We keep losing orders to the big catalogue brands because we have no servo motor of our own for small handling axes and machine slides. I want a flange-mounted brushless AC servo motor, direct drive, without gearbox or brake: 4 N m continuous, 12 N m peak and 3,000 rpm from a 400 V three-phase drive. The continuous rating is on the usual 250 x 250 x 12 mm aluminium plate in 40 °C air. The drive reads a 5 V incremental encoder with 1,000 lines and commutation tracks. We'd sell about 3,000 a year.

It has to drop into existing machines. That means an IEC FF115 flange (95 j6 spigot, 3 high, four 9 mm holes on a 115 circle), a 19 k6 x 40 shaft with a 6 x 6 key and an M6 thread in its end, and M23 cable plugs, six-pole for power and 17-pole for signals. Behind the flange face there's 205 mm of length. The body may be at most 125 mm square, and nothing may stand more than 100 mm from the shaft's centre line, plugs included. Keep it under 6.5 kg, so that one fitter can hold it in place. Customers run belts and pinions: 500 N sideways at the middle of the shaft end, plus 150 N along it either way, for 15,000 hours at full speed. Coolant gets splashed about, so IP65, shaft included.

Parts and labour should stay under 210 euros. We wind, turn, mill, grind and assemble here, and have a laser and a small press shop. Nearby there are the usual foundries, forges, extruders, toolmakers, plastic and rubber moulders, platers, painters and board houses.

The designer's answer:

**What 4 N m asks of the rotor and the shaft**

At 3,000 rpm, 4 N m is 4 x 314.2 = 1,257 W. The 125 mm limit leaves room for a stator 90 across inside a finned wall, and so for a rotor of 53. With a 60 mm stack, the rated pull per area of rotor is 4 / 0.0265 / (π x 0.053 x 0.060) = 15 kPa, which is modest without a fan.

The belt load sets the bearings. It acts 47 mm ahead of the front bearing's middle, and the bearings stand 98.5 apart, so the front one carries 500 x 145.5 / 98.5 = 739 N and the rear one 239 N.

**Short windings keep the length**

A distributed winding runs smoothly, but its overlapping end turns would stand about 25 mm out of each end of the stack. Coils wound round single teeth stand out 10.4. The difference, 29 mm in all, would take a 186 mm motor to 215, past the 205 allowed.

So there are 12 teeth and 8 poles. Each tooth has 72 turns of 0.63 wire, and four coils in series make a phase. At about 0.69 over the enamel, the turns take 34 of the 43 mm² beside each tooth. I expect 1.58 N m/A with hot magnets, so the rating needs 2.5 A, or 2.7 A with losses. The back EMF at speed is about 290 V between phases.

The magnets stand in two rows. Cogging repeats every 360 / 24 = 15 degrees, so the rows are offset by 7.5. One rotor sheet serves both rows, turned over, because its keyway lies half that angle off a pole.

**A sawn tube between two castings**

A housing milled from solid would start as a 110 x 110 x 85 block of 2.8 kg and end as a thin finned tube. At 210 euros a motor that is out. An extruded 6063 profile brings its nine fins a side and four screw ports with it. It is sawn to 85, bored, and finished at both ends after the stack is in, because the stack swells it.

The shields hold bearings, ribs, bosses and, at the rear, the encoder chamber. From solid, the front one alone would need a 1.7 kg blank. At 3,000 a year a gravity die should pay, so both are A356 castings, drafted, with 1 mm of stock on most machined faces. Aluminium throughout the shell also serves the 6.5 kg limit.

Four M5 x 100 screws pull shield, tube and shield together. They pass the as-extruded 5.8 ports with 0.4 to spare a side. Only the 92 mm registers, with 0.02 of play, locate the shields and so keep the 0.5 mm air gap even.

**Holding the stack when the housing is hot**

The stator is 120 stamped and bonded sheets, shrunk in 0.15 tight. Aluminium grows more than steel: 90 x 11e-6 x 80 K takes away 0.08 at 100 °C, and a loose pair has little left. Retaining compound therefore goes in with the stack. At peak torque it sees only 12,000 / 45 / (π x 90 x 60) = 0.016 MPa.

**Rotor, shaft and bearings**

The shaft is C45, turned and ground. Bending is worst at the grinding relief under the front bearing's inner end, 19.5 across: 22 N m gives 30 MPa. The peak torque adds 8 in shear. With both trebled for the notch, that is √(90² + 3 x 24²) = 99 MPa, against about 250 for C45 in rotating bending. The drive key sees 12,000 / 9.5 / (24 x 2.5) = 21 MPa at peak, where steel bears about 100.

The core is 60 keyed sheets of 1 mm DC01, enough where the flux is steady. Sixteen magnets are glued on under an aramid band. A turned aluminium ring at each end is drilled for balance.

The front 6204 locates the shaft. A laser-cut steel plate clamps its outer ring. The rear 6203 floats on a 100 N wave spring, and an O-ring keeps its outer ring from creeping. An outward thrust adds to the spring, so the front bearing's equivalent load is 0.56 x 739 + 1.85 x 250 = 876 N. With a 12.8 kN rating that is about 17,000 hours.

**Keeping coolant out**

A fluororubber lip seal runs on a hardened sleeve, 25 across, at 3.9 m/s. The sleeve is also the shoulder of the shaft end. O-rings lie in both registers, under each connector flange and inside each elbow. The screw ports are open to the outside, so each tie screw has a bonded washer under its head. Foam seals the laser-cut lid, and spacer rings set its squeeze.

**Insulation and connections**

Each slot has a folded liner and a moulded wedge. The liners part a 400 V winding from the stack. PET is usually rated for 130 °C, just under the estimated 133 in the winding, which the heat run has still to confirm, and the thermistors trip only at 150. So the liners are an aramid and polyester laminate of class F, 155 °C. Moulded PPS insulators cover the stack's ends, and the rear one carries 24 pins for the coil ends. Wiring 24 ends by hand costs labour in every motor, so a ring-shaped circuit board makes the series links and the star point. A die-cut disc covers the metal facing its solder joints.

Two keyed sockets hang from the board through a window in the rear shield. Three 0.75 mm² leads and the thermistor pair run from them to the power connector. Earth has its own screw on the shield. No cable crosses to the rotor.

A straight M23 receptacle on a face 53.8 from the axis points its plug outward. With a plug over 50 long, that passes 100. Angled receptacles turn the plugs along the body.

**Encoder at the rear end**

A bought hollow-shaft encoder sits on a stub behind the rear bearing. A spring-strip tether holds its case against turning and gives with runout. Its hub is set to the electrical zero and then clamped; slots in the tether trim 20 electrical degrees each way.

**Building and opening it**

The stack is shrunk in and the registers are finished. Then come insulators, liners, coils, wedges and board, and the winding is varnished. The rotor is built and balanced separately.

For the front bearing and the sleeve, the shaft stands on a tube anvil under its rear shoulder, so no press force goes through the balls. The wound housing goes onto the rear shield, and the rotor follows with the front shield. Connectors, encoder and lid come after that. Four screws open the lid for encoder service, and the rear shield comes off the stator without cutting a wire.

**Check against the brief**

- 4 N m continuous on the plate, 40 °C: to be tested. I estimate 133 °C in the winding and 100 °C at the encoder, which is rated to 120.
- 12 N m peak: shaft and key hold it; the winding's torque is to be tested.
- 3,000 rpm on 400 V: back EMF about 290 V by estimate, to be tested. The winding's own voltage drop, largest at 12 N m, has still to be worked out.
- Encoder, M23 plugs, FF115 flange and shaft end: met, with 5 V, 1,000 lines and commutation tracks; 6 and 17 pins; a 95 j6 x 3 spigot and four 9 mm holes on 115; 19 k6 x 40, a 6 x 6 key and M6.
- Length behind the flange face: met, 186 mm.
- Body: met, 111.6 mm square.
- Reach from the centre line: met, 89 mm at the elbows' corners and about the same with a 28 mm plug.
- Mass: 5.7 kg by estimate; to be weighed.
- Shaft loads for 15,000 hours: met for bearing fatigue, about 17,000 by calculation; the life of grease and seal lip is to be tested.
- IP65: to be tested.
- 210 euros: not costed; parts, labour and tooling must be added up before the dies are ordered. The extrusion, the castings, the board and the shared rotor sheet serve it.
- 3,000 a year: the dies and moulds suit it; their share per motor is not costed.

Weak spots:

- In free air, without the plate, I expect only 3.5 N m.
- An inward thrust above the spring's 100 N shifts the shaft by the front bearing's end play, under 0.2 mm. The brief's 150 N does that. This stays open: either the buyer, still to be asked, can take the shift, or the spring must exceed 150 N. By the sum above, that cuts the front bearing's life to under 13,000 hours, so it would need a stronger bearing too.
- The loosest stack relies on its retaining compound when hot. A torque test on an aged, hot sample must prove it before release.

design.py (build123d, millimetres) builds the pieces and their assembly, and ends with product, the parts list, where each made piece names the folder of its shop programs. Its other words: bodies: what moves as one, the first standing still; joins: how the copies of a body hold; joints: a tree, each at 0 in the pose drawn; flexible: thin and springy; cables: drawn only; order: each copy with the way it comes from, and how far; show: about six seconds of the product at work; in_place: wound, tied or threaded where it sits; yearly: how many are made in a year; spec: the ratings, loads, sizes and flows of such a product; drives: what moves each axis; tools: tool points with their payload; tolerances: datums, sizes and fits that matter, by piece. Part 1 of 2:

FILE: design.py
"""Brushless AC servo motor, frame 112: 4 N m, 3000 rpm, incremental encoder, no brake."""
import functools
import math

from build123d import *


# ---- Heights above the rear face
LID_T = 3
GASKET_T, SPACER_T, SPACER_D = 1.5, 1, 6  # spacer rings stop the lid with the foam squeezed by a third
Z_RIM = LID_T + SPACER_T
Z_REAR = 57
HOUSING_L = 85
Z_FRONT = Z_REAR + HOUSING_L
FACE_H = 44
Z_FACE = Z_FRONT + FACE_H
Z_STACK, STACK_L = 74, 60
Z_STACK_TOP = Z_STACK + STACK_L

# ---- Both shields
STOCK, HUB_CAP = 1, 8  # machining stock on the castings, and the cap that closes each hub under its riser
LEAD_IN, CAST_R = 0.5, 1.5
REGISTER_D, REGISTER_PLAY, REGISTER_H, REGISTER_BORE = 92, 0.02, 6, 86.6  # H7/h6
RING_ID, RING_CORD = 89, 1.5  # register O-ring
GLAND_W, GLAND_DEPTH, GLAND_FROM = 2, 1.15, 2  # its groove
TIE_R, TIE_D, TIE_HOLE, TIE_L = 51, 5, 5.5, 100

# ---- Front shield; heights from its joint face
PLATE_W, PLATE_LOBE, PLATE_CHEEK, PLATE_T = 108.6, 72.6, 11.6, 8.5
NECK_AF, NECK_TOP, NECK_CORNER = 95, 34.5, 3
FLANGE_W, FLANGE_CORNER = 104, 10.5
MOUNT_PCD, MOUNT_HOLE = 115, 9  # IEC 60072 FF115
SPIGOT_D, SPIGOT_H, SPIGOT_BORE = 95, 3, 88.5  # IEC 60072 FF115
SPIGOT_FIT = [-0.009, 0.013]  # j6
HUB_D, HUB_BORE = 60, 47
RIBS, RIB_T, RIB_TOP, POCKET_FLOOR = 8, 2.8, 45, 36.5
WALL_DRAFT, POCKET_DRAFT, CORE_DRAFT, EDGE_R = 1.5, 3, 2, 1
WEB_T, INNER_RIB_T, INNER_RIB_FROM = 6, 4, 12
CLEAR_DEPTH = 9  # the register's inside is bored this far past the joint face, to clear the end insulator's collar and tabs
FRONT_BEARING = (20, 47, 14, 28.6)  # 6204: bore, outside, width, inner ring
SLEEVE_D, SLEEVE_L = 25, 20  # inner ring IR 20 x 25 x 20: the seal's track, and the shoulder of the shaft end
FRONT_SEAT = FACE_H - SLEEVE_L  # shoulder over the front bearing
FRONT_SEAT_D, CLAMP_GAP = FRONT_BEARING[1] - 0.02, 0.2  # N6; the outer ring stands out of its seat, so that the retainer clamps it
HUB_END, HUB_END_D, HUB_HOLE = FRONT_SEAT - FRONT_BEARING[2] + CLAMP_GAP, 56, 40.4
RETAINER_D, RETAINER_BORE, RETAINER_T, RETAINER_PCD, RETAINER_HOLE = 71, 41, 4, 59, 4.5
RETAINER_BOSS_D, RETAINER_TAP = 8, 10
SEAL_H, SEAL_GRIP, SEAL_SEAT = 7, 0.25, 27  # DIN 3760 AS 25 x 47 x 7
SEAL_PASS, SEAL_LEAD = 0.5, 1.4  # the hub's mouth is wider than the seal, and narrows to its seat at 10 degrees
Z_FRONT_BEARING = Z_FRONT + FRONT_SEAT - FRONT_BEARING[2]
Z_SEAL = Z_FRONT + SEAL_SEAT

# ---- Housing
BODY_W, TUBE_D = 110, 96
FINS, FIN_PITCH, FIN_T, END_FIN_T = 9, 9, 2, 2.3
CHANNEL_R, PORT_SLIT = 6.5, 2.8
PORT_D = 5.8  # ISO 273 coarse for M5: the ports stay as extruded, and only the registers locate the shields
PORT_FLOOR = 42  # floor of the outermost gaps
TUBE_BORE, STATOR_SEAT, REGISTER_DEPTH = 88, 90, 6.5
RING_LEAD, RING_LEAD_ANGLE = 1.5, 20  # eases the O-rings into the registers

# ---- Rear shield; depths from its joint face
REAR_L = Z_REAR - Z_RIM
REAR_W, REAR_LOBE, REAR_CHEEK, REAR_CORNER, REAR_DRAFT = 111.6, 75.6, 5, 1.5, 1
REAR_WALL, BEARING_WALL = 4, 4
REAR_BEARING = (17, 40, 12, 24.4)  # 6203: bore, outside, width, inner ring
REAR_HUB_D, REAR_HUB_H, REAR_HUB_DROP, REAR_HUB_HOLE = 48, 8.5, 10.5, 24
REAR_SEAT, REAR_SEAT_D = 7, REAR_BEARING[1] + 0.02  # floor under the wave spring, and the bore that the bearing floats in
CREEP_GROOVE, CREEP_DEPTH = 2, 1.25  # a lightly squeezed O-ring here keeps the floating outer ring from turning
WAVE_BORE, WAVE_D, WAVE_T, WAVE_TURNS, WAVES = 33, 39.5, 0.5, 3, 4  # crest-to-crest spring, 50 N/mm
WAVE_H, WAVE_SET = 4.5, 0.2
Z_REAR_BEARING = Z_REAR - REAR_SEAT + WAVE_H
TIE_PAD_D, TIE_PAD_H, TIE_WASHER_T, SPOT_FACE_D = 10, 2, 1, 11
WINDOW_W, WINDOW_FROM, WINDOW_TO = 13, -136, -87  # an arc in the bearing wall, for the stator's two sockets
DISC_D, DISC_BORE, DISC_T = 82.6, 51.4, 0.5  # insulates the bearing wall from the board's solder joints
NOTCH_R, NOTCH_FROM, NOTCH_TO = 28.9, -142, -80
ENCODER_PCD, ENCODER_ANGLE, ENCODER_BOSS_D, ENCODER_BOSS_DROP, ENCODER_TAP = 64, 60, 7, 15, 7
EARTH_R, EARTH_ANGLE, EARTH_BOSS_D, EARTH_BOSS_DROP, EARTH_TAP = 39, -66, 8.5, 11.5, 8
LID_SCREW_X, LID_SCREW_Y, LID_BOSS_D, LID_TAP = 31, 49.5, 10, 7
LID_HOLE, LID_SINK = 3.4, 6.8
GASKET_WEB, GASKET_EYE = 5, 6.2
LUG_T, LUG_L, LUG_ANGLE, EARTH_WASHER_T = 0.8, 13, 40, 0.8
PAD_X, PAD_FROM = 53.8, 25
PAD_T, CONNECTOR_TAP = 9.5, 6  # thick enough for blind holes, so that no water passes the connectors' O-rings
LABEL_W, LABEL_H, LABEL_T, Z_LABEL = 70, 25.5, 0.2, 28

# ---- Connectors: angled M23 receptacles, flange holes on a 19.8 square
Z_CONNECTOR, CONNECTOR_Y = 39, 16.5
CONNECTOR_FLANGE, CONNECTOR_FLANGE_T, CONNECTOR_HOLES = 25, 2.8, 19.8
ELBOW_AF, ELBOW_L, BARREL_X, MOUTH_H, NOSE_D = 21.5, 31, 19.8, 33, 21.8
MARK_D, MARK_DEPTH, MARK_X = 3.5, 0.15, (11, 24)  # round ejector marks on the elbow's sides
LEAD_WAY, ELBOW_BORE, INSERT_D, INSERT_FROM, INSERT_TO, PIN_TAIL = 15, 13.6, 19.6, 15, 23, 12
BARREL_FOOT, BARREL_BORE = 20.6, 16
NIPPLE_D, NIPPLE_END, NIPPLE_PLAY = 17, 11, 0.04  # the elbow is pushed onto this spigot of its flange
NIPPLE_GLAND, NIPPLE_GLAND_W, NIPPLE_CORD, LOCK_X, LOCK_L = 8.2, 1.4, 1, 5.6, 3  # its O-ring, and the set screw that locks it
SKIRT_FROM, SKIRT_POCKET = 8, 2.8  # the power insert's skirt covers each crimp: 4.7 of creepage to the shell
CATCH_FROM, CATCH_H, CATCH = 18, 2, 0.3  # collars that lock the pins in the insert, and the insert in the barrel
BLUE_RIM, KEY_NOTCH = 1.5, 1.8
POWER_PIN_D, POWER_PIN_R, SIGNAL_PIN_D, SIGNAL_PIN_R = 2, 5.8, 1, (3.5, 6.8)
POWER_PIN_TIP, SIGNAL_PIN_TIP, EARTH_PIN_LEAD = MOUTH_H - 1.5, MOUTH_H - 3, 1  # the earth pin makes first and breaks last

# ---- Stator, 12 slots
SHEET_T = 0.5
SHEETS = round(STACK_L / SHEET_T)
STATOR_D, STATOR_BORE, STATOR_TURN = STATOR_SEAT + 0.15, 54, -105  # shrink fit, still 0.07 tight with the housing at 100 C
STATOR_FIT = [-0.025, 0.07]  # limits of the blanked outside, for a seat of H7
SLOTS, TOOTH_W, SLOT_MOUTH, SLOT_FROM, SLOT_TO, SLOT_CORNER, TIP_CORNER = 12, 7.2, 2.8, 28.5, 40.6, 0.75, 0.5
SLOT_ANGLE = 360 / SLOTS
PEG_R, PEG_HOLE, PEG_D, PEG_H = 42.7, 2, 1.8, 2.5  # stacking holes and the insulators' pegs
LINER_T, LINER_OVER = 0.25, 3.5  # the overhang leaves 3.2 from wire to iron on a stack that is 0.6 too long
LINER_L = STACK_L + 2 * LINER_OVER
WEDGE_T, WEDGE_W, WEDGE_STEM, WEDGE_H = 0.8, 7, 1.2, 11.5  # it laps the liner's lips: 3.2 from wire to iron
INSULATOR_D, INSULATOR_BORE, INSULATOR_T, INSULATOR_H = 87.6, 54.2, 1.2, 12
GATE_FLAT = 43  # a flat on the rim, this far from the axis, keeps the gate's vestige off the housing's bore
COLLAR_OUT, COLLAR_IN, GUARD_H, SADDLE_R, SADDLE_WALL = 42.5, 41.2, 8.5, 1.5, 1.2
TAB_W, TAB_T, TAB_H, TAB_ANGLES = 4, 1.1, 3.6, (75, 195, 285)  # they guide the board, one way only, before it meets the pins
TERMINAL_X, TERMINAL_Y, TERMINAL_D, TERMINAL_L, TERMINAL_DEPTH, TERMINAL_GRIP = 28.4, 2.4, 1, 9, 3, 0.04
COIL_FROM, COIL_TO, WIRE_D = 29.6, 40, 0.63  # 72 turns a tooth
COIL_GAP = 2.4  # passes a winding needle of 2.1
WRAP_FROM, WRAP_H = GUARD_H + 0.2, 2  # three turns of each coil end round its pin
BOARD_D, BOARD_BORE, BOARD_T, LEAD_HOLE, PHASE_HOLE = 85, 53.6, 1.6, 1.3, 1.4
SOCKET_R, SOCKET_H, SOCKET_WALL, SOCKET_DEPTH, PLUG_L = 33.5, 10, 0.9, 6.5, 10.5  # both sockets hang under the board
POWER_PLUG, PHASE_PITCH, PHASE_LEG, POWER_ANGLE = (6.2, 18.6), 6.2, 1.2, -15
SENSOR_PLUG, SENSOR_PITCH, SENSOR_HOLE, SENSOR_ANGLE = (3.6, 6.4), 3, 4.6, 15
SENSOR_W, SENSOR_T, SENSOR_L, SENSED_COILS = 4, 2.2, 9, (1, 2, 3)  # a sleeved bead on one coil of each phase
Z_BOARD = Z_STACK - INSULATOR_H - BOARD_T
Z_PLUGS = Z_BOARD - SOCKET_H + SOCKET_DEPTH

# ---- Rotor, 8 poles in two rows
ROTOR_SHEET_T = 1
ROTOR_STACK = round(STACK_L / ROTOR_SHEET_T)
POLES, SKEW, CORE_D, CORE_BORE, RIDGE_H, RIDGE_W = 8, 7.5, 45.4, 22.1, 0.8, 2.4
CORE_HOLE_R, CORE_HOLE_D = 17, 4
MAGNET_T, MAGNET_EDGE, MAGNET_SPAN, BAND_T = 3.5, 2.7, 37, 0.3
BALANCE_D, BALANCE_T, BALANCE_BORE = 49, 5, 22

# ---- Shaft
END_D, END_L, END_THREAD, END_TAP = 19, 40, 6, 15  # IEC 60072 19 k6 x 40 with M6
END_GRIP, END_FIT = 0.01, [-0.008, 0.005]  # k6: the end is ground this much over size, within these limits
KEY_W, KEYWAY_DEPTH, HUB_KEYWAY, END_KEY_L = 6, 3.5, 2.8, 30  # DIN 6885 A 6 x 6
KEYWAY_W = KEY_W - 0.03  # P9, so that the keys sit tight
CORE_KEY_L, CORE_SEAT_D, COLLAR_D, BEARING_GRIP = 56, BALANCE_BORE + 0.04, 26, 0.01
JOURNAL_SHORT = 0.5  # the front journal ends inside the sleeve
Z_SHAFT, STUB_D, STUB_L, STUB_THREAD, STUB_TAP = 19, 8, 25, 4, 11  # encoder stub
SHAFT_CHAMFER, RELIEF_W, RELIEF_DEPTH = 0.3, 2, 0.25
SHAFT_L = Z_FACE + END_L - Z_SHAFT
Z_END_KEY, Z_CORE_KEY = Z_FACE + END_L / 2, Z_STACK + STACK_L / 2

# ---- Encoder
ENCODER_D, ENCODER_L, ENCODER_HUB_D, ENCODER_HUB_END = 48, 24, 14, 8
HUB_HEX, HUB_HEX_L = 12, 4.5  # a spanner turns the hub to the electrical zero, and holds it there
TETHER_T, TETHER_FRAME, TETHER_HOLE, TETHER_ARM, TETHER_ROOT = 0.3, 27, 17, 1.5, 4
TETHER_EAR, TETHER_SLOT, TETHER_TRIM = 8, 3.4, 5  # slots trim the zero by 20 electrical degrees each way
FOOT_PLACES, FOOT_D, FOOT_H, FOOT_TAP = [(-10, -17.8), (-10, 17.8)], 6.6, 1.5, 6  # the case's two feet
Z_ENCODER = Z_REAR - ENCODER_BOSS_DROP - TETHER_T
PLUG_DROP, PLUG_W, PLUG_H, PLUG_IN, PLUG_OUT, PLUG_GRIP = 20, 13, 5, 4, 5, 0.06

# ---- Shaft cap
CAP_D, CAP_H, CAP_WALL, CAP_CROWN, CAP_GRIP = 21.8, 45, 1.4, 5, 0.4
BRIM_D, BRIM_T, BULGE_H, CAP_BLEND, BULGE_BLEND = 31.5, 2, 40.5, 1.2, 0.8
DIMPLE_D, DIMPLE_DEPTH = 5, 0.2

LOW = (Align.CENTER, Align.CENTER, Align.MIN)
HIGH = (Align.CENTER, Align.CENTER, Align.MAX)


def tan(degrees):
    return math.tan(math.radians(degrees))


def polar(r, degrees):
    return r * math.cos(math.radians(degrees)), r * math.sin(math.radians(degrees))


TIE_PLACES = [polar(TIE_R, a) for a in range(45, 360, 90)]
MOUNT_PLACES = [polar(MOUNT_PCD / 2, a) for a in range(45, 360, 90)]
LID_PLACES = [(i * LID_SCREW_X, j * LID_SCREW_Y) for i, j in ((1, 1), (-1, 1), (-1, -1), (1, -1))]
ENCODER_PLACES = [polar(ENCODER_PCD / 2, a) for a in (ENCODER_ANGLE, 180 - ENCODER_ANGLE)]
RETAINER_PLACES = [polar(RETAINER_PCD / 2, a) for a in range(45, 360, 90)]
EARTH_PLACE = polar(EARTH_R, EARTH_ANGLE)
TERMINALS = [(TERMINAL_X, -TERMINAL_Y), (TERMINAL_X, TERMINAL_Y)]
PHASE_PLACES = {"U": PHASE_PITCH, "V": 0, "W": -PHASE_PITCH}
SPOT_FACES = [(TIE_PLACES, BEARING_WALL + TIE_PAD_H), (ENCODER_PLACES, ENCODER_BOSS_DROP), ([EARTH_PLACE], EARTH_BOSS_DROP)]
CONNECTOR_SCREWS = [(side * CONNECTOR_Y + i * CONNECTOR_HOLES / 2, Z_CONNECTOR + j * CONNECTOR_HOLES / 2) for side in (-1, 1) for i, j in ((-1, -1), (-1, 1), (1, 1), (1, -1))]
MAGNET_PLACES = [(Z_STACK + row * STACK_L / 2, (row - 0.5) * SKEW + 360 / POLES * k) for row in (0, 1) for k in range(POLES)]
POWER_PINS = [(0, 0), *(polar(POWER_PIN_R, 180 + 72 * k) for k in range(5))]
SIGNAL_PINS = [(0, 0), *(polar(SIGNAL_PIN_R[0], 72 * k) for k in range(5)), *(polar(SIGNAL_PIN_R[1], 360 / 11 * k) for k in range(11))]


def section(*corners):
    """A half section through the axis, from (radius, z) corners; a third number rounds that corner."""
    with BuildSketch() as s:
        Polygon(*(corner[:2] for corner in corners), align=None)
        for r, z, *radius in corners:
            if radius:
                fillet(s.vertices().sort_by_distance((r, z, 0))[0], *radius)
    return Plane.XZ * s.sketch


def lobed_corners(width, lobe, cheek):
    """Corners of a square whose own corners are cut back: two cheeks with a chamfer between them."""
    w, a = width / 2, lobe / 2
    quarter = [(w, a), (w - cheek, a), (a, w - cheek), (a, w)]
    return [p for c, s in ((1, 0), (0, 1), (-1, 0), (0, -1)) for p in ((c * x - s * y, s * x + c * y) for x, y in quarter)]


def lobed(width, lobe, cheek, radius):
    with BuildSketch() as s:
        Polygon(*lobed_corners(width, lobe, cheek), align=None)
        fillet(s.vertices(), radius)
    return s.sketch


def ribbed_room(inner_d, outer_d, depth, rib, rib_from, angle):
    """The ring-shaped room that a die forms, from z = 0 upward, with the ribs that cross it from rib_from on."""
    lean = depth * tan(angle)
    with BuildPart() as one_rib:
        with BuildSketch(Plane.YZ.offset(inner_d / 2 - 1)) as s:
            root = rib / 2 + (depth + 1 - rib_from) * tan(angle)
            Polygon((-rib / 2, rib_from), (rib / 2, rib_from), (root, depth + 1), (-root, depth + 1), align=None)
            fillet(s.vertices().group_by(Axis.Y)[0], rib / 3)
        extrude(amount=(outer_d - inner_d) / 2 + 2)
    with BuildPart() as p:
        revolve(section((inner_d / 2, 0), (outer_d / 2, 0), (outer_d / 2 - lean, depth, CAST_R + 1), (inner_d / 2 + lean, depth, CAST_R + 1)), Axis.Z)
        with PolarLocations(0, RIBS, 180 / RIBS):
            add(one_rib.part, mode=Mode.SUBTRACT)
        on_rib = lambda v: abs((math.degrees(math.atan2(v.Y, v.X)) % (360 / RIBS)) - 180 / RIBS) < 10
        fillet([e for e in p.edges() if e.center().Z > 0.1 and on_rib(e @ 0) and on_rib(e @ 0.5) and on_rib(e @ 1) and not (e.geom_type == GeomType.LINE and abs((e % 0).Z) < 1e-6 and e.center().Z < depth - 0.1)], CAST_R)
    return p.part


def register_stock(way):
    """Half section of a shield's register as cast, filled to the axis; way is +1 if it stands above the joint face."""
    r, h = REGISTER_D / 2 + STOCK, REGISTER_H + STOCK
    return section((0, 0), (r + 3, 0), (r + 3, way * STOCK), (r + REGISTER_H * tan(WALL_DRAFT), way * STOCK, CAST_R), (r, way * h), (0, way * h))


def register_cut(way):
    """Half section of what the lathe takes off a shield's joint side: face, register, O-ring groove and lead-in."""
    r, g, far = (REGISTER_D - REGISTER_PLAY) / 2, REGISTER_D / 2 - GLAND_DEPTH, BODY_W
    corners = [(far, 0), (r, 0), (r, GLAND_FROM), (g, GLAND_FROM), (g, GLAND_FROM + GLAND_W), (r, GLAND_FROM + GLAND_W), (r, REGISTER_H - LEAD_IN),
               (r - LEAD_IN, REGISTER_H), (REGISTER_BORE / 2 - 2, REGISTER_H), (REGISTER_BORE / 2 - 2, REGISTER_H + 2), (far, REGISTER_H + 2)]
    return section(*((x, way * z) for x, z in corners))


@functools.cache
def front_casting():
    """The front shield as it leaves the die; four slides form the neck."""
    top, neck_r, rise = FACE_H + SPIGOT_H + STOCK, NECK_AF / 2, tan(WALL_DRAFT)
    low, over = -REGISTER_H - STOCK, STOCK * tan(POCKET_DRAFT)
    pockets = ribbed_room(HUB_D - 2 * over, SPIGOT_BORE + 2 * over, top - POCKET_FLOOR, RIB_T, top - RIB_TOP, POCKET_DRAFT)
    room = ribbed_room(HUB_END_D - 2 * (HUB_END - low) * tan(CORE_DRAFT), REGISTER_BORE - 2 * STOCK, POCKET_FLOOR - WEB_T - low, INNER_RIB_T, INNER_RIB_FROM - low, CORE_DRAFT)
    with BuildPart() as p:
        # base plate and flange
        with BuildSketch(Plane.XY.offset(PLATE_T + 1)):
            add(lobed(PLATE_W, PLATE_LOBE, PLATE_CHEEK, 1.5))
        extrude(amount=-(PLATE_T + 1 + STOCK), taper=WALL_DRAFT)
        with BuildSketch(Plane.XY.offset(NECK_TOP - 1)):
            RectangleRounded(FLANGE_W, FLANGE_W, FLANGE_CORNER)
        extrude(amount=FACE_H + STOCK - NECK_TOP + 1, taper=WALL_DRAFT)
        # the gap between them opens outward, for the slides
        near, far = neck_r - 6, BODY_W
        revolve(section((near, PLATE_T + (TIE_R - near) * rise), (far, PLATE_T + (TIE_R - far) * rise), (far, NECK_TOP + (far - TIE_R) * rise), (near, NECK_TOP + (near - TIE_R) * rise)), Axis.Z, mode=Mode.SUBTRACT)
        with BuildSketch(Plane.XY.offset(PLATE_T / 2)) as neck:
            RegularPolygon(neck_r, 8, major_radius=False, rotation=22.5)
            fillet(neck.vertices(), NECK_CORNER)
        extrude(amount=NECK_TOP - PLATE_T / 2 + 2)
        flat = lambda e, z: abs(e.bounding_box().min.Z - z) < 0.7 and abs(e.bounding_box().max.Z - z) < 0.7 and math.hypot((e @ 0.5).X, (e @ 0.5).Y) > neck_r - 1
        fillet([e for e in p.edges() if flat(e, PLATE_T) or flat(e, NECK_TOP)], EDGE_R)
        fillet(p.edges().group_by(Axis.Z)[-1], EDGE_R + STOCK)
        # spigot and hub, with eight pockets between them
        spigot = SPIGOT_D / 2 + STOCK
        revolve(section((0, FACE_H), (spigot + 1.6, FACE_H), (spigot + 1.6, FACE_H + STOCK), (spigot + 0.1, FACE_H + STOCK, 1.4), (spigot, top), (0, top)), Axis.Z)
        with Locations(Location((0, 0, top), (180, 0, 180 / RIBS))):
            add(pockets, mode=Mode.SUBTRACT)
        # register, and the ribbed room round the bearing hub
        revolve(register_stock(-1), Axis.Z)
        with Locations(Location((0, 0, low), (0, 0, 180 / RIBS))):
            add(room, mode=Mode.SUBTRACT)
        # the hub's end with the bosses of the retainer's screws; its bore is cored from below, up to a cap that carries the riser and is bored away
        end, floor = HUB_END - STOCK, POCKET_FLOOR - WEB_T
        with Locations(*((x, y, end) for x, y in RETAINER_PLACES)):
            Cone(RETAINER_BOSS_D / 2, RETAINER_BOSS_D / 2 + (floor + 1 - end) * tan(CORE_DRAFT), floor + 1 - end, align=LOW)
        mouth, under, cap = HUB_BORE / 2 - STOCK, FRONT_SEAT - STOCK, top - HUB_CAP
        revolve(section((0, low), (HUB_END_D / 2 + 2, low), (HUB_END_D / 2 + 2, end), (mouth, end), (mouth - (under - end) * rise, under, 1.2), (HUB_HOLE / 2, under),
                        (HUB_HOLE / 2 - (cap - under) * tan(CORE_DRAFT), cap, 4), (0, cap)), Axis.Z, mode=Mode.SUBTRACT)
    return p.part


def make_front_shield():
    top, spigot, bore, mouth, seat = FACE_H + SPIGOT_H, SPIGOT_D / 2, HUB_BORE / 2, (HUB_BORE + SEAL_PASS) / 2, FRONT_SEAT_D / 2
    seal_top, hub_face = SEAL_SEAT + SEAL_H, RETAINER_D / 2 + 0.5
    with BuildPart() as p:
        add(front_casting())
        revolve(register_cut(-1), Axis.Z, mode=Mode.SUBTRACT)
        # room for the end insulator
        with Locations((0, 0, CLEAR_DEPTH)):
            Cylinder(REGISTER_BORE / 2, CLEAR_DEPTH + REGISTER_H, align=HIGH, mode=Mode.SUBTRACT)
        # the hub's end face and the bearing's seat
        revolve(section((0, 0), (hub_face, 0), (hub_face, HUB_END), (seat + LEAD_IN, HUB_END), (seat, HUB_END + LEAD_IN), (seat, FRONT_SEAT), (0, FRONT_SEAT)), Axis.Z, mode=Mode.SUBTRACT)
        # flange face, spigot, and the seal's seat on a shoulder of its own
        revolve(section((0, SEAL_SEAT), (bore, SEAL_SEAT), (bore, seal_top), (mouth, seal_top + SEAL_LEAD), (mouth, top - LEAD_IN), (mouth + LEAD_IN, top),
                        (spigot - LEAD_IN, top), (spigot, top - LEAD_IN), (spigot, FACE_H), (BODY_W, FACE_H), (BODY_W, top + 2), (0, top + 2)), Axis.Z, mode=Mode.SUBTRACT)
        with Locations(*((x, y, FACE_H) for x, y in MOUNT_PLACES)):
            Cylinder(MOUNT_HOLE / 2, FACE_H - NECK_TOP + 2, align=HIGH, mode=Mode.SUBTRACT)
        with Locations(*TIE_PLACES):
            Cylinder(TIE_D / 2, PLATE_T + 2, align=LOW, mode=Mode.SUBTRACT)
        with Locations(*((x, y, HUB_END) for x, y in RETAINER_PLACES)):
            Cylinder(4 / 2, RETAINER_TAP, align=LOW, mode=Mode.SUBTRACT)
            Cylinder(3.3 / 2, RETAINER_TAP + 1.4, align=LOW, mode=Mode.SUBTRACT)
    return p.part


def make_bearing_retainer():
    """Clamps the front bearing's outer ring against its shoulder"""
    with BuildPart() as p:
        with BuildSketch():
            Circle(RETAINER_D / 2)
            Circle(RETAINER_BORE / 2, mode=Mode.SUBTRACT)
            with Locations(*RETAINER_PLACES):
                Circle(RETAINER_HOLE / 2, mode=Mode.SUBTRACT)
        extrude(amount=RETAINER_T)
    return p.part


@functools.cache
def housing_profile():
    """The extruded section: a tube with nine fins a side and a slit screw port in each corner channel."""
    w, last = BODY_W / 2, FIN_PITCH * (FINS - 1) / 2
    channel = last - FIN_T / 2 + END_FIN_T
    with BuildSketch() as s:
        Circle(TUBE_D / 2)
        with PolarLocations(0, 2, angular_range=180):
            with GridLocations(FIN_PITCH, 0, FINS - 2, 1):
                RectangleRounded(FIN_T, BODY_W, 0.7)
            with GridLocations(2 * channel - END_FIN_T, 0, 2, 1):
                RectangleRounded(END_FIN_T, BODY_W, 0.7)
        with PolarLocations(0, 4), Locations((last - FIN_PITCH, last - FIN_PITCH)):
            Rectangle(PORT_FLOOR - last + FIN_PITCH, PORT_FLOOR - last + FIN_PITCH, align=Align.MIN)
        with PolarLocations(0, 4), Locations((last, last)):
            Rectangle(channel + CHANNEL_R - last, channel + CHANNEL_R - last, align=Align.MIN)
        with PolarLocations(0, 4), Locations((channel, channel)):
            RectangleRounded(w, w, CHANNEL_R, align=Align.MIN, mode=Mode.SUBTRACT)
        fillet([v for v in s.vertices() if max(abs(v.X), abs(v.Y)) < TUBE_D / 2 + 0.1 and min(abs(v.X), abs(v.Y)) < last], 1)
        with PolarLocations(TIE_R, 4, 45):
            Circle(PORT_D / 2, mode=Mode.SUBTRACT)
            Rectangle(2 * CHANNEL_R, PORT_SLIT, align=(Align.MIN, Align.CENTER), mode=Mode.SUBTRACT)
        Circle(TUBE_BORE / 2, mode=Mode.SUBTRACT)
    return s.sketch


def make_housing():
    r, seat, shoulder, lead = REGISTER_D / 2, STATOR_SEAT / 2, Z_STACK - Z_REAR, RING_LEAD * tan(RING_LEAD_ANGLE)
    with BuildPart() as p:
        extrude(housing_profile(), amount=HOUSING_L)
        # a register at each end, and the stator's seat with its shoulder
        revolve(section((0, 0), (r + lead, 0), (r, RING_LEAD), (r, REGISTER_DEPTH), (0, REGISTER_DEPTH)), Axis.Z, mode=Mode.SUBTRACT)
        step = HOUSING_L - REGISTER_DEPTH
        revolve(section((0, shoulder), (seat, shoulder), (seat, step - 1), (r, step), (r, HOUSING_L - RING_LEAD), (r + lead, HOUSING_L), (0, HOUSING_L)), Axis.Z, mode=Mode.SUBTRACT)
    return p.part


def rear_outline():
    return lobed(REAR_W, REAR_LOBE, REAR_CHEEK, REAR_CORNER)


def chamber_outline(pad=None):
    """The encoder chamber at the rim, with the bosses of the lid screws; pad is the x of a thicker connector wall."""
    inside = REAR_W - 2 * REAR_WALL
    across = (REAR_W / 2 - REAR_CHEEK + REAR_LOBE / 2) * math.sqrt(2) - 2 * REAR_WALL
    with BuildSketch() as s:
        Rectangle(inside, inside)
        Rectangle(across, across, rotation=45, mode=Mode.INTERSECT)
        with Locations(*LID_PLACES):
            Circle(LID_BOSS_D / 2, mode=Mode.SUBTRACT)
        if pad:
            with Locations((pad, 0)):
                Rectangle(REAR_W, REAR_W, align=(Align.MIN, Align.CENTER), mode=Mode.SUBTRACT)
        fillet(s.vertices(), 3)
    return s.sketch


def boss(d, drop):
    """A drafted boss that hangs from the bearing wall, blended into it."""
    root = d / 2 + (drop - BEARING_WALL) * tan(POCKET_DRAFT)
    with BuildPart() as p:
        revolve(section((0, -drop), (d / 2, -drop), (root, -BEARING_WALL, CAST_R), (root + 2, -BEARING_WALL), (root + 2, 1 - BEARING_WALL), (0, 1 - BEARING_WALL)), Axis.Z)
    return p.part


@functools.cache
def rear_casting():
    """The rear shield as it leaves the die."""
    low, hub = -REAR_L - STOCK, REAR_HUB_D / 2
    with BuildPart() as chamber:
        with BuildSketch(Plane.XY.offset(low)):
            add(chamber_outline(PAD_X - PAD_T + (-low - BEARING_WALL) * tan(WALL_DRAFT)))
        extrude(amount=-low - BEARING_WALL, taper=WALL_DRAFT)
        fillet(chamber.edges().group_by(Axis.Z)[-1], CAST_R)
    # below the connectors their wall is as thin as the others
    with BuildPart() as mouth:
        with BuildSketch(Plane.XY.offset(low)):
            add(chamber_outline())
        extrude(amount=PAD_FROM - Z_REAR - low, taper=WALL_DRAFT)
        fillet(mouth.edges().group_by(Axis.Z)[-1], CAST_R)
    with BuildPart() as p:
        with BuildSketch(Plane.XY.offset(low)):
            add(rear_outline())
        extrude(amount=STOCK - low, taper=REAR_DRAFT)
        add(chamber.part, mode=Mode.SUBTRACT)
        add(mouth.part, mode=Mode.SUBTRACT)
        # bosses under the bearing wall
        with Locations(*((x, y, -BEARING_WALL - TIE_PAD_H - STOCK) for x, y in TIE_PLACES)):
            Cone(TIE_PAD_D / 2, TIE_PAD_D / 2 + 1, TIE_PAD_H + STOCK + 1, align=LOW)
        for places, d, drop in ((ENCODER_PLACES, ENCODER_BOSS_D, ENCODER_BOSS_DROP + STOCK), ([EARTH_PLACE], EARTH_BOSS_D, EARTH_BOSS_DROP + STOCK), ([(0, 0)], REAR_HUB_D - 2, REAR_HUB_DROP)):
            with Locations(*places):
                add(boss(d, drop))
        # register, and the bearing hub; it is cored from the chamber, up to a cap that carries the riser and is bored away
        high = REAR_HUB_H + STOCK
        cap = high - HUB_CAP
        revolve(register_stock(1), Axis.Z)
        revolve(section((0, 0), (hub + 1, 0), (hub + 1, high), (0, high)), Axis.Z)
        revolve(section((hub, 0, CAST_R), (REGISTER_BORE / 2 - REGISTER_H * tan(CORE_DRAFT), 0, CAST_R), (REGISTER_BORE / 2 + 0.1, high), (hub - 0.3, high)), Axis.Z, mode=Mode.SUBTRACT)
        revolve(section((0, -REAR_HUB_DROP), (REAR_HUB_HOLE / 2, -REAR_HUB_DROP), (REAR_HUB_HOLE / 2 - (cap + REAR_HUB_DROP) * tan(POCKET_DRAFT), cap, 4), (0, cap)), Axis.Z, mode=Mode.SUBTRACT)
    return p.part


def make_rear_shield():
    seat = REAR_SEAT_D / 2
    with BuildPart() as p:
        add(rear_casting())
        revolve(register_cut(1), Axis.Z, mode=Mode.SUBTRACT)
        # bearing seat and rim
        revolve(section((0, -REAR_SEAT), (seat, -REAR_SEAT), (seat, CREEP_GROOVE), (seat + CREEP_DEPTH, CREEP_GROOVE), (seat + CREEP_DEPTH, CREEP_GROOVE + GLAND_W), (seat, CREEP_GROOVE + GLAND_W),
                        (seat, REAR_HUB_H - LEAD_IN), (seat + LEAD_IN, REAR_HUB_H), (REAR_HUB_D / 2 + 2, REAR_HUB_H), (REAR_HUB_D / 2 + 2, REAR_HUB_H + 2), (0, REAR_HUB_H + 2)), Axis.Z, mode=Mode.SUBTRACT)
        split(bisect_by=Plane.XY.offset(-REAR_L))
        # spot faces, tie screws, window and tapped holes
        with Locations(*((x, y, -drop) for places, drop in SPOT_FACES for x, y in places)):
            Cylinder(SPOT_FACE_D / 2, 2 * STOCK, align=HIGH, mode=Mode.SUBTRACT)
        with Locations(*TIE_PLACES):
            Cylinder(TIE_HOLE / 2, BEARING_WALL + TIE_PAD_H, align=HIGH, mode=Mode.SUBTRACT)
        with BuildSketch():
            SlotArc(Edge.make_circle(SOCKET_R, start_angle=WINDOW_FROM, end_angle=WINDOW_TO), WINDOW_W)
        extrude(amount=-BEARING_WALL, dir=(0, 0, 1), mode=Mode.SUBTRACT)
        for places, z, d, pitch, depth in ((LID_PLACES, -REAR_L, 3, 0.5, LID_TAP), (ENCODER_PLACES, -ENCODER_BOSS_DROP, 3, 0.5, ENCODER_TAP), ([EARTH_PLACE], -EARTH_BOSS_DROP, 4, 0.7, EARTH_TAP)):
            with Locations(*((x, y, z) for x, y in places)):
                Cylinder(d / 2, depth, align=LOW, mode=Mode.SUBTRACT)
                Cylinder((d - pitch) / 2, depth + 2 * pitch, align=LOW, mode=Mode.SUBTRACT)
        # connector face
        with Locations((PAD_X, 0, PAD_FROM - Z_REAR)):
            Box(3, REAR_W, Z_REAR, align=(Align.MIN, Align.CENTER, Align.MIN), mode=Mode.SUBTRACT)
        with BuildSketch(Plane.YZ.offset(PAD_X)):
            with Locations(*((y, Z_CONNECTOR - Z_REAR) for y in (-CONNECTOR_Y, CONNECTOR_Y))):
                Circle(LEAD_WAY / 2)
        extrude(amount=-PAD_T - 2, mode=Mode.SUBTRACT)
        with Locations(*(Location((PAD_X, y, z - Z_REAR), (0, 90, 0)) for y, z in CONNECTOR_SCREWS)):
            Cylinder(3 / 2, CONNECTOR_TAP, align=HIGH, mode=Mode.SUBTRACT)
            Cylinder(2.5 / 2, CONNECTOR_TAP + 1, align=HIGH, mode=Mode.SUBTRACT)
    return p.part


def make_lid():
    sink = (LID_SINK - LID_HOLE) / 2
    with BuildPart() as p:
        extrude(rear_outline(), amount=LID_T)
        # countersunk from the rear face
        with Locations(*LID_PLACES):
            Cylinder(LID_HOLE / 2, LID_T, align=LOW, mode=Mode.SUBTRACT)
            Cone(LID_SINK / 2, LID_HOLE / 2, sink, align=LOW, mode=Mode.SUBTRACT)
    return p.part


def gasket_outline():
    inside = REAR_W - 2 * GASKET_WEB
    across = (REAR_W / 2 - REAR_CHEEK + REAR_LOBE / 2) * math.sqrt(2) - 2 * GASKET_WEB
    with BuildSketch() as window:
        Rectangle(inside, inside)
        Rectangle(across, across, rotation=45, mode=Mode.INTERSECT)
        with Locations(*LID_PLACES):
            Circle(GASKET_EYE, mode=Mode.SUBTRACT)
        fillet(window.vertices(), 2)
    with BuildSketch() as s:
        add(rear_outline())
        add(window.sketch, mode=Mode.SUBTRACT)
        with Locations(*LID_PLACES):
            Circle(SPACER_D / 2, mode=Mode.SUBTRACT)
    return s.sketch


def make_lid_gasket():
    with BuildPart() as p:
        extrude(gasket_outline(), amount=GASKET_T)
    return p.part


def make_insulating_disc():
    """A ring with a notch for the two sockets; it overhangs the window's inner edge."""
    with BuildSketch() as notch:
        Polygon((0, 0), polar(DISC_D, NOTCH_FROM), polar(DISC_D, NOTCH_TO), align=None)
        Circle(NOTCH_R, mode=Mode.SUBTRACT)
    with BuildPart() as p:
        with BuildSketch() as s:
            Circle(DISC_D / 2)
            Circle(DISC_BORE / 2, mode=Mode.SUBTRACT)
            add(notch.sketch, mode=Mode.SUBTRACT)
            fillet([v for v in s.vertices() if v.Y < -1], 1)
        extrude(amount=DISC_T)
    return p.part


def make_encoder_tether():
    """A frame on two pairs of long arms: one pair runs along x to the encoder's feet, the other along y to the shield. It gives every way but in torsion"""
    half, (ear_x, ear_y), (foot_x, foot_y) = TETHER_FRAME / 2, ENCODER_PLACES[0], FOOT_PLACES[1]
    trim = Edge.make_circle(ENCODER_PCD / 2, start_angle=ENCODER_ANGLE - TETHER_TRIM, end_angle=ENCODER_ANGLE + TETHER_TRIM)
    ear, slot = SlotArc(trim, TETHER_EAR), SlotArc(trim, TETHER_SLOT)
    with BuildPart() as p:
        with BuildSketch() as s:
            Rectangle(TETHER_FRAME, TETHER_FRAME)
            with Locations((half, 0)):
                Rectangle(TETHER_ROOT, 2 * foot_y, align=(Align.MAX, Align.CENTER))
            with Locations((half, foot_y), (half, -foot_y)):
                Rectangle(half - foot_x, TETHER_ARM, align=(Align.MAX, Align.CENTER))
            with Locations(*FOOT_PLACES):
                Circle(FOOT_D / 2)
                Circle(TETHER_SLOT / 2, mode=Mode.SUBTRACT)
            with Locations((0, -half)):
                Rectangle(2 * ear_x, TETHER_ROOT, align=(Align.CENTER, Align.MIN))
            with Locations((ear_x, -half), (-ear_x, -half)):
                Rectangle(TETHER_ARM, half + ear_y, align=(Align.CENTER, Align.MIN))
            with PolarLocations(0, 2, 0, 2 * (180 - 2 * ENCODER_ANGLE)):
                add(ear)
                add(slot, mode=Mode.SUBTRACT)
            Circle(TETHER_HOLE / 2, mode=Mode.SUBTRACT)
            fillet([v for e in s.edges().filter_by(GeomType.LINE) for v in e.vertices()], 0.45)
        extrude(amount=TETHER_T, dir=(0, 0, 1))
    return p.part


def make_label():
    with BuildPart() as p:
        with BuildSketch():
            RectangleRounded(LABEL_W, LABEL_H, 0.5)
        extrude(amount=LABEL_T)
    return p.part


def shaft_steps():
    """The shaft from its rear end: (diameter, from, to)."""
    ends = (Z_SHAFT, Z_SHAFT + STUB_L, Z_REAR_BEARING + REAR_BEARING[2], Z_STACK_TOP + BALANCE_T, Z_FRONT_BEARING, Z_FACE - JOURNAL_SHORT, Z_FACE + END_L)
    diameters = (STUB_D - 0.02, REAR_BEARING[0] + BEARING_GRIP, CORE_SEAT_D, COLLAR_D, FRONT_BEARING[0] + BEARING_GRIP, END_D + END_GRIP)
    return [(d, a - Z_SHAFT, b - Z_SHAFT) for d, a, b in zip(diameters, ends, ends[1:])]


def shaft_reliefs():
    """Grinding reliefs at the shoulders that the bearings and the core bear on: (seat diameter, from)."""
    stub, rear, core, collar, front, end = shaft_steps()
    return [(rear[0], rear[2] - RELIEF_W), (core[0], core[2] - RELIEF_W), (front[0], front[1])]


def make_shaft():
    steps = shaft_steps()
    with BuildPart() as p:
        for d, a, b in steps:
            with Locations((0, 0, a)):
                Cylinder(d / 2, b - a, align=LOW)
        leads = [(d, a) for d, a, b in steps[:3]] + [(d, b) for d, a, b in steps[4:]]
        chamfer([e for e in p.edges().filter_by(GeomType.CIRCLE) if any(abs(2 * e.radius - d) < 1e-6 and abs(e.center().Z - z) < 1e-6 for d, z in leads)], SHAFT_CHAMFER)
        for d, z in shaft_reliefs():
            with BuildSketch(Plane.XY.offset(z)):
                Circle(COLLAR_D / 2)
                Circle(d / 2 - RELIEF_DEPTH, mode=Mode.SUBTRACT)
            extrude(amount=RELIEF_W, mode=Mode.SUBTRACT)
        for d, z, length in ((END_D, Z_END_KEY, END_KEY_L), (BALANCE_BORE, Z_CORE_KEY, CORE_KEY_L)):
            with BuildSketch(Plane.YZ.offset(d / 2 - KEYWAY_DEPTH)), Locations((0, z - Z_SHAFT)):
                SlotOverall(length, KEYWAY_W, rotation=90)
            extrude(amount=KEY_W, mode=Mode.SUBTRACT)
        # tapped ends
        for z, align, d, pitch, depth in ((0, LOW, STUB_THREAD, 0.7, STUB_TAP), (SHAFT_L, HIGH, END_THREAD, 1, END_TAP)):
            with Locations((0, 0, z)):
                Cylinder(d / 2, depth, align=align, mode=Mode.SUBTRACT)
                Cylinder((d - pitch) / 2, depth + 3 * pitch, align=align, mode=Mode.SUBTRACT)
    return p.part


def slot_half(u, inset=0):
    """Half the width of a stator slot at u along its middle, inset from the teeth."""
    return u * tan(SLOT_ANGLE / 2) - (TOOTH_W / 2 + inset) / math.cos(math.radians(SLOT_ANGLE / 2))


def slot_room(inset=0):
    """A slot without its mouth, along x, inset from the iron."""
    half = [(u, slot_half(u, inset)) for u in (SLOT_FROM + inset, SLOT_TO - inset)]
    with BuildSketch() as s:
        Polygon(*((u, -v) for u, v in half), *half[::-1], align=None)
        fillet(s.vertices().group_by(Axis.X)[-1], SLOT_CORNER - inset)
        fillet(s.vertices().group_by(Axis.X)[0], TIP_CORNER - inset)
    return s.sketch


def slot_outline():
    """One slot with its mouth, along x."""
    with BuildSketch() as s:
        add(slot_room())
        with Locations((SLOT_FROM, 0)):
            Rectangle(2 * (SLOT_FROM - STATOR_BORE / 2 + 1), SLOT_MOUTH)
    return s.sketch


def make_stator_sheet():
    with BuildPart() as p:
        with BuildSketch():
            Circle(STATOR_D / 2)
            Circle(STATOR_BORE / 2, mode=Mode.SUBTRACT)
            with PolarLocations(0, SLOTS, SLOT_ANGLE / 2):
                add(slot_outline(), mode=Mode.SUBTRACT)
            with PolarLocations(PEG_R, 4):
                Circle(PEG_HOLE / 2, mode=Mode.SUBTRACT)
        extrude(amount=SHEET_T)
    return p.part


def make_slot_liner():
    """A folded channel along z that lines the slot's floor and both teeth; its lips turn in under the tooth tips."""
    with BuildPart() as p:
        with BuildSketch():
            add(slot_room())
            add(slot_room(LINER_T), mode=Mode.SUBTRACT)
            with Locations((SLOT_FROM, 0)):
                Rectangle(4 * LINER_T, SLOT_MOUTH, mode=Mode.SUBTRACT)
        extrude(amount=LINER_L)
    return p.part


def make_slot_wedge():
    """A moulded T: its head lies on both lips of the liner, and its stem stands between the slot's two phases."""
    with BuildPart() as p:
        with BuildSketch():
            RectangleRounded(LINER_L, WEDGE_W, 1.5)
        extrude(amount=WEDGE_T)
        with BuildSketch(Plane.XY.offset(WEDGE_T)):
            RectangleRounded(LINER_L - 2, WEDGE_STEM, 0.4)
        extrude(amount=WEDGE_H - WEDGE_T, taper=0.6)
        fillet([e for e in p.edges().group_by(Axis.Z)[2] if abs(e.center().Y) < WEDGE_STEM and abs(e.center().X) < LINER_L / 2 - 0.5], 0.4)
    return p.part


def make_end_insulator():
    """A moulded star that covers the stack's end. On each tooth a saddle lifts the wire over the liners' overhang, and a guard holds the turns off the wedge's place
    and carries two terminal pins; a collar stands round the coils."""
    half, crown, guard = TOOTH_W / 2, LINER_OVER + SADDLE_R, INSULATOR_BORE / 2 + 0.1
    lean = (INSULATOR_H - INSULATOR_T) * tan(0.6)
    with BuildPart() as tooth:
        with BuildSketch(Plane.YZ.offset(COIL_FROM - 1)) as s:
            Polygon((-half, INSULATOR_T), (half, INSULATOR_T), (half - 0.1, crown), (0.1 - half, crown), align=None)
            fillet(s.vertices().group_by(Axis.Y)[-1], SADDLE_R)
        extrude(amount=COLLAR_IN + 0.5 - COIL_FROM + 1)
        with BuildSketch(Plane.XY.offset(INSULATOR_T)), Locations((guard, 0)):
            Rectangle(COIL_FROM - guard, TOOTH_W, align=(Align.MIN, Align.CENTER))
        extrude(amount=GUARD_H - INSULATOR_T, taper=0.6)
        with Locations(*((x, y, GUARD_H) for x, y in TERMINALS)):
            Cylinder((TERMINAL_D - TERMINAL_GRIP) / 2, TERMINAL_DEPTH, align=HIGH, mode=Mode.SUBTRACT)
    with BuildPart() as hollow:
        with BuildSketch(), Locations((COIL_FROM, 0)):
            RectangleRounded(COLLAR_IN - COIL_FROM - 0.3, TOOTH_W - 2 * SADDLE_WALL, 0.8, align=(Align.MIN, Align.CENTER))
        extrude(amount=crown - SADDLE_WALL, taper=2)
    with BuildPart() as tab:
        with BuildSketch(), Locations(((COLLAR_IN + COLLAR_OUT) / 2 - 0.05, 0)):
            Rectangle(TAB_T, TAB_W)
        extrude(amount=TAB_H, taper=1)
        chamfer(tab.edges().group_by(Axis.Z)[-1].filter_by(Axis.X), 0.8)
    with BuildPart() as p:
        with BuildSketch():
            Circle(INSULATOR_D / 2)
            Circle(INSULATOR_BORE / 2, mode=Mode.SUBTRACT)
            with PolarLocations(0, SLOTS, SLOT_ANGLE / 2):
                add(slot_outline(), mode=Mode.SUBTRACT)
            with Locations((GATE_FLAT, 0)):
                Rectangle(INSULATOR_D, INSULATOR_D, align=(Align.MIN, Align.CENTER), mode=Mode.SUBTRACT)
        extrude(amount=INSULATOR_T)
        revolve(section((COLLAR_IN - lean, INSULATOR_T), (COLLAR_OUT + lean, INSULATOR_T), (COLLAR_OUT, INSULATOR_H), (COLLAR_IN, INSULATOR_H)), Axis.Z)
        with PolarLocations(0, SLOTS):
            add(tooth.part)
            add(hollow.part, mode=Mode.SUBTRACT)
        # pegs into the three stacking holes away from the flat, and the board's tabs, which face down on the stator
        with PolarLocations(PEG_R, 3, 90, 270):
            Cone(PEG_D / 2 - 0.1, PEG_D / 2, PEG_H, align=HIGH)
        with Locations(*(Location((0, 0, INSULATOR_H), (0, 0, -angle)) for angle in TAB_ANGLES)):
            add(tab.part)
    return p.part


def coil_half(x):
    """Half the width of a coil at x along its tooth: it is bounded by the needle's gap, and further out by the slot's floor."""
    c, s = polar(1, SLOT_ANGLE / 2)
    return min((x * s - COIL_GAP / 2) / c, (SLOT_TO - LINER_T - x * c) / s)


def coil_crown(x):
    """How far a coil's end stands from the stack."""
    return LINER_OVER + SADDLE_R + coil_half(x) - TOOTH_W / 2 - LINER_T

def make_coil():
    """72 turns round a tooth along x, from z = 0 at the stack's rear end; the needle wraps its start and its finish round the terminal pins."""
    c, s = polar(1, SLOT_ANGLE / 2)
    widest = (SLOT_TO - LINER_T) * c + COIL_GAP / 2 * s
    with BuildPart() as p:
        for x in (COIL_FROM, widest, COIL_TO):
            with BuildSketch(Plane.YZ.offset(x)), Locations((0, STACK_L / 2)):
                RectangleRounded(2 * coil_half(x), STACK_L + 2 * coil_crown(x), coil_crown(x) - LINER_OVER)
        loft(ruled=True)
        with BuildSketch(Plane.YZ.offset(COIL_FROM)), Locations((0, STACK_L / 2)):
            RectangleRounded(TOOTH_W + 2 * LINER_T, LINER_L + 2 * SADDLE_R, SADDLE_R)
        extrude(amount=COIL_TO - COIL_FROM, mode=Mode.SUBTRACT)
        for x, y in TERMINALS:
            root, wrap = Vector(COIL_FROM + 1.8, y, -coil_crown(COIL_FROM)), Vector(x + (TERMINAL_D + WIRE_D) / 2, y, -WRAP_FROM - WIRE_D)
            with BuildSketch(Plane(root, z_dir=wrap - root)):
                Circle(WIRE_D / 2)
            extrude(amount=(wrap - root).length)
        with Locations(*((x, y, -WRAP_FROM) for x, y in TERMINALS)):
            Cylinder(TERMINAL_D / 2 + WIRE_D, WRAP_H, align=HIGH)
            Cylinder(TERMINAL_D / 2 + 0.02, WRAP_H, align=HIGH, mode=Mode.SUBTRACT)
    return p.part


def turned(point, degrees):
    return polar(math.hypot(*point), math.degrees(math.atan2(point[1], point[0])) + degrees)


def board_outline():
    """A ring with a notch for each of the insulator's tabs, and a hole for the sensor socket's neck."""
    with BuildSketch() as s:
        Circle(BOARD_D / 2)
        Circle(BOARD_BORE / 2, mode=Mode.SUBTRACT)
        for angle in TAB_ANGLES:
            with PolarLocations(COLLAR_IN - 0.2, 1, angle):
                RectangleRounded(TAB_W, TAB_W + 0.3, 0.5, align=(Align.MIN, Align.CENTER), mode=Mode.SUBTRACT)
        with Locations(polar(SOCKET_R, SENSOR_ANGLE)):
            Circle(SENSOR_HOLE / 2, mode=Mode.SUBTRACT)
    return s.sketch


def make_connection_board():
    with BuildPart() as p:
        with BuildSketch():
            add(board_outline())
            with PolarLocations(0, SLOTS), Locations(*TERMINALS):
                Circle(LEAD_HOLE / 2, mode=Mode.SUBTRACT)
            with Locations(*(turned((SOCKET_R, y), POWER_ANGLE) for y in PHASE_PLACES.values())):
                Circle(PHASE_HOLE / 2, mode=Mode.SUBTRACT)
        extrude(amount=BOARD_T)
    return p.part


def make_thermistor():
    """A flat bead in its sleeves, along y under z = 0."""
    with BuildPart() as p:
        Box(SENSOR_W, SENSOR_L, SENSOR_T, align=HIGH)
        fillet(p.edges().filter_by(Axis.Y), 0.7)
    return p.part


def rotor_outline():
    """A rotor sheet: keyway along x, poles half the skew off it, a ridge between each two magnets."""
    with BuildSketch() as s:
        Circle(CORE_D / 2)
        with PolarLocations(CORE_D / 2, POLES, SKEW / 2 + 180 / POLES):
            RectangleRounded(2 * RIDGE_H, RIDGE_W, 0.3)
        Circle(CORE_BORE / 2, mode=Mode.SUBTRACT)
        RectangleRounded(BALANCE_BORE / 2 + HUB_KEYWAY, KEY_W + 0.04, 0.25, align=(Align.MIN, Align.CENTER), mode=Mode.SUBTRACT)
        with PolarLocations(CORE_HOLE_R, POLES, 180 / POLES):
            Circle(CORE_HOLE_D / 2, mode=Mode.SUBTRACT)
    return s.sketch


def make_rotor_sheet():
    with BuildPart() as p:
        extrude(rotor_outline(), amount=ROTOR_SHEET_T)
    return p.part


def make_magnet():
    """An arc segment, thinned toward its edges."""
    r, half = CORE_D / 2, MAGNET_SPAN / 2
    with BuildPart() as p:
        with BuildSketch():
            with BuildLine():
                ThreePointArc(polar(r, -half), (r, 0), polar(r, half))
                Line(polar(r, half), polar(r + MAGNET_EDGE, half))
                ThreePointArc(polar(r + MAGNET_EDGE, half), (r + MAGNET_T, 0), polar(r + MAGNET_EDGE, -half))
                Line(polar(r + MAGNET_EDGE, -half), polar(r, -half))
            make_face()
        extrude(amount=STACK_L / 2)
    return p.part


def ring(bore, outside, height, edge=0):
    with BuildPart() as p:
        Cylinder(outside / 2, height, align=LOW)
        Cylinder(bore / 2, height, align=LOW, mode=Mode.SUBTRACT)
        if edge:
            chamfer(p.edges().filter_by(GeomType.CIRCLE), edge)
    return p.part


def make_rotor_band():
    return ring(CORE_D + 2 * MAGNET_T, CORE_D + 2 * MAGNET_T + 2 * BAND_T, STACK_L)


def make_balance_ring():
    return ring(BALANCE_BORE, BALANCE_D, BALANCE_T, LEAD_IN)


def make_shaft_cap():
    key_top, bore = END_D / 2 - KEYWAY_DEPTH + KEY_W, (END_D - CAP_GRIP) / 2

    def thimble(r, h, crown, lean):
        with BuildPart(mode=Mode.PRIVATE) as t:
            Cone(r, r - h * tan(lean), h, rotation=(0, 0, 180), align=LOW) if lean else Cylinder(r, h, align=LOW)
            fillet(t.edges().group_by(Axis.Z)[-1], crown)
        return t.part

    def bulge(reach, width, h, corner):
        with BuildPart(mode=Mode.PRIVATE) as b:
            Box(reach, width, h, align=(Align.MIN, Align.CENTER, Align.MIN))
            draft(b.faces().sort_by(Axis.Z)[1:-1], Plane.XY, 0.5)
            fillet(b.edges().filter_by(lambda e: e.center().Z > 0.1 and e.center().X > 1), corner)
        return b.part
    outside = thimble(CAP_D / 2 + 0.15, CAP_H, CAP_CROWN, 0.5), bulge(key_top + 0.5 + CAP_WALL, KEY_W + 0.9 + 2 * CAP_WALL, BULGE_H, 2.6)
    inside = thimble(bore, CAP_H - CAP_WALL, CAP_CROWN - CAP_WALL - 1, 0), bulge(key_top + 0.6, KEY_W + 1, BULGE_H - CAP_WALL, 1)
    with BuildPart() as p:
        for shape in outside:
            add(shape)
        fillet([e for e in p.edges(Select.NEW) if e.center().Z > 1], BULGE_BLEND)
        with BuildSketch(Plane.XZ) as brim:
            Rectangle(BRIM_D / 2, BRIM_T, align=Align.MIN)
            fillet(brim.vertices().sort_by(Axis((0, 0, 0), (1, 1, 0)))[-1], BRIM_T - 0.4)
        revolve(axis=Axis.Z)
        fillet(p.faces().filter_by(Plane.XY).group_by(Axis.Z)[1][0].inner_wires()[0].edges(), CAP_BLEND)
        with Locations((0, 0, CAP_H)):
            Cone(DIMPLE_D / 2 - 1, DIMPLE_D / 2, DIMPLE_DEPTH, align=HIGH, mode=Mode.SUBTRACT)
        add(inside, mode=Mode.SUBTRACT)
    return p.part


# ---- Bought parts


def make_inner_ring(bearing):
    return ring(bearing[0], bearing[3], bearing[2])


def make_outer_ring(bearing):
    return ring(bearing[3] + 0.6, bearing[1], bearing[2])


def make_key(length):
    with BuildPart() as p:
        with BuildSketch(Plane.YZ):
            SlotOverall(length, KEY_W, rotation=90)
        extrude(amount=KEY_W)
    return p.part


def make_seal_sleeve():
    """Hardened and plunge-ground; its outer edges are eased for the seal's lip."""
    bore, r, lead = (FRONT_BEARING[0] - BEARING_GRIP) / 2, SLEEVE_D / 2, RING_LEAD * tan(RING_LEAD_ANGLE)
    with BuildPart() as p:
        revolve(section((bore + SHAFT_CHAMFER, 0), (r - lead, 0), (r, RING_LEAD), (r, SLEEVE_L - RING_LEAD), (r - lead, SLEEVE_L),
                        (bore + SHAFT_CHAMFER, SLEEVE_L), (bore, SLEEVE_L - SHAFT_CHAMFER), (bore, SHAFT_CHAMFER)), Axis.Z)
    return p.part


def make_lip_seal():
    shaft, bore = SLEEVE_D / 2, (HUB_BORE + SEAL_GRIP) / 2
    with BuildPart() as p:
        revolve(section((bore, 0), (bore, SEAL_H), (shaft + 3.4, SEAL_H), (shaft + 3.4, SEAL_H - 1), (shaft + 2.4, SEAL_H - 1), (shaft + 2.4, SEAL_H), (shaft, SEAL_H), (shaft, SEAL_H - 0.6), (shaft + 1.2, SEAL_H - 2.2),
                        (shaft, 2.2), (shaft, 1.8), (shaft + 1, 0.8), (shaft + 2.8, 0.8), (shaft + 2.8, SEAL_H - 2.4), (bore - 2, SEAL_H - 2.4), (bore - 2, 0)), Axis.Z)
    return p.part


def make_wave_spring():
    pitch = (WAVE_H + WAVE_SET - 0.1) / WAVE_TURNS
    rise = pitch + 0.1 - WAVE_T
    with BuildPart() as p:
        for k in range(WAVE_TURNS):
            height = lambda a: k * pitch + rise / 2 * (1 + math.cos(math.radians(WAVES * a + 180 * k)))
            rims = [Edge.make_spline([Vector(*polar(r, a), height(a)) for a in (22.5 + 11.25 * i for i in range(32))], periodic=True) for r in (WAVE_BORE / 2 + k % 2 * 0.05, WAVE_D / 2 - k % 2 * 0.05)]
            add(Solid.extrude(Face.make_surface_from_curves(*rims), (0, 0, WAVE_T)))
    return p.part


def make_o_ring(bore, cord):
    with BuildPart() as p:
        Torus((bore + cord) / 2, cord / 2)
    return p.part


def make_cap_screw(d, length):
    head, key = {3: (5.5, 2.5), 4: (7, 3), 5: (8.5, 4)}[d]
    with BuildPart() as p:
        Cylinder(head / 2, d, align=LOW)
        chamfer(p.edges().group_by(Axis.Z)[-1], d / 12)
        Cylinder(d / 2, length, align=HIGH)
        with BuildSketch(Plane.XY.offset(d)):
            RegularPolygon(key / 2, 6, major_radius=False)
        extrude(amount=-0.55 * d, mode=Mode.SUBTRACT)
    return p.part


def make_pan_screw():
    with BuildPart() as p:
        Cylinder(2.8, 2.4, align=LOW)
        fillet(p.edges().group_by(Axis.Z)[-1], 1.3)
        Cylinder(1.5, 8, align=HIGH)
        with BuildSketch(Plane.XY.offset(2.4)), PolarLocations(0, 2, angular_range=180):
            Rectangle(3, 0.6)
        extrude(amount=-1.4, mode=Mode.SUBTRACT)
    return p.part


def make_lid_screw():
    with BuildPart() as p:
        revolve(section((0, 0), (3.36, 0), (1.5, -1.86), (1.5, -10), (0, -10)), Axis.Z)
        with BuildSketch():
            RegularPolygon(1, 6, major_radius=False)
        extrude(amount=-1.3, mode=Mode.SUBTRACT)
    return p.part


def make_button_screw(d, length):
    head, key = {3: (5.7, 2), 4: (7.6, 2.5)}[d]
    with BuildPart() as p:
        Cylinder(head / 2, 0.55 * d, align=LOW)
        fillet(p.edges().group_by(Axis.Z)[-1], 0.47 * d)
        Cylinder(d / 2, length, align=HIGH)
        with BuildSketch(Plane.XY.offset(0.55 * d)):
            RegularPolygon(key / 2, 6, major_radius=False)
        extrude(amount=-0.35 * d, mode=Mode.SUBTRACT)
    return p.part


def make_set_screw():
    with BuildPart() as p:
        Cylinder(1.5, LOCK_L, align=HIGH)
        with BuildSketch():
            RegularPolygon(0.75, 6, major_radius=False)
        extrude(amount=-1.2, mode=Mode.SUBTRACT)
    return p.part


def make_terminal_pin():
    """Its tip is pointed for the board."""
    with BuildPart() as p:
        Cylinder(TERMINAL_D / 2, TERMINAL_L, align=LOW)
        chamfer(p.edges().group_by(Axis.Z)[-1], 0.35)
    return p.part


def plug_outline(size, grip=0):
    """A plug's section, with its key on the outer side."""
    with BuildSketch() as s:
        Rectangle(size[0], size[1] + grip)
        with Locations((size[0] / 2, size[1] / 4)):
            Rectangle(SOCKET_WALL, 1.2)
    return s.sketch


def make_plug(size):
    with BuildPart() as p:
        extrude(plug_outline(size, PLUG_GRIP), amount=-PLUG_L)
    return p.part


def socket_shell(size):
    """Hangs under z = 0, and opens downward."""
    with BuildPart() as p:
        Box(size[0] + 2 * SOCKET_WALL, size[1] + 2 * SOCKET_WALL, SOCKET_H, align=HIGH)
        extrude(Plane.XY.offset(-SOCKET_H) * plug_outline(size), amount=SOCKET_DEPTH, mode=Mode.SUBTRACT)
    return p.part


def make_power_socket():
    with BuildPart() as p:
        add(socket_shell(POWER_PLUG))
        with Locations(*((0, y) for y in PHASE_PLACES.values())):
            Cylinder(PHASE_LEG / 2, BOARD_T + 0.5, align=LOW)
    return p.part


def make_sensor_socket():
    """Its contacts are crimped to the thermistors' lead, which enters by the neck: the circuit has no copper on the board."""
    with BuildPart() as p:
        add(socket_shell(SENSOR_PLUG))
        Cylinder(SENSOR_HOLE / 2 - 0.05, BOARD_T, align=LOW)
    return p.part
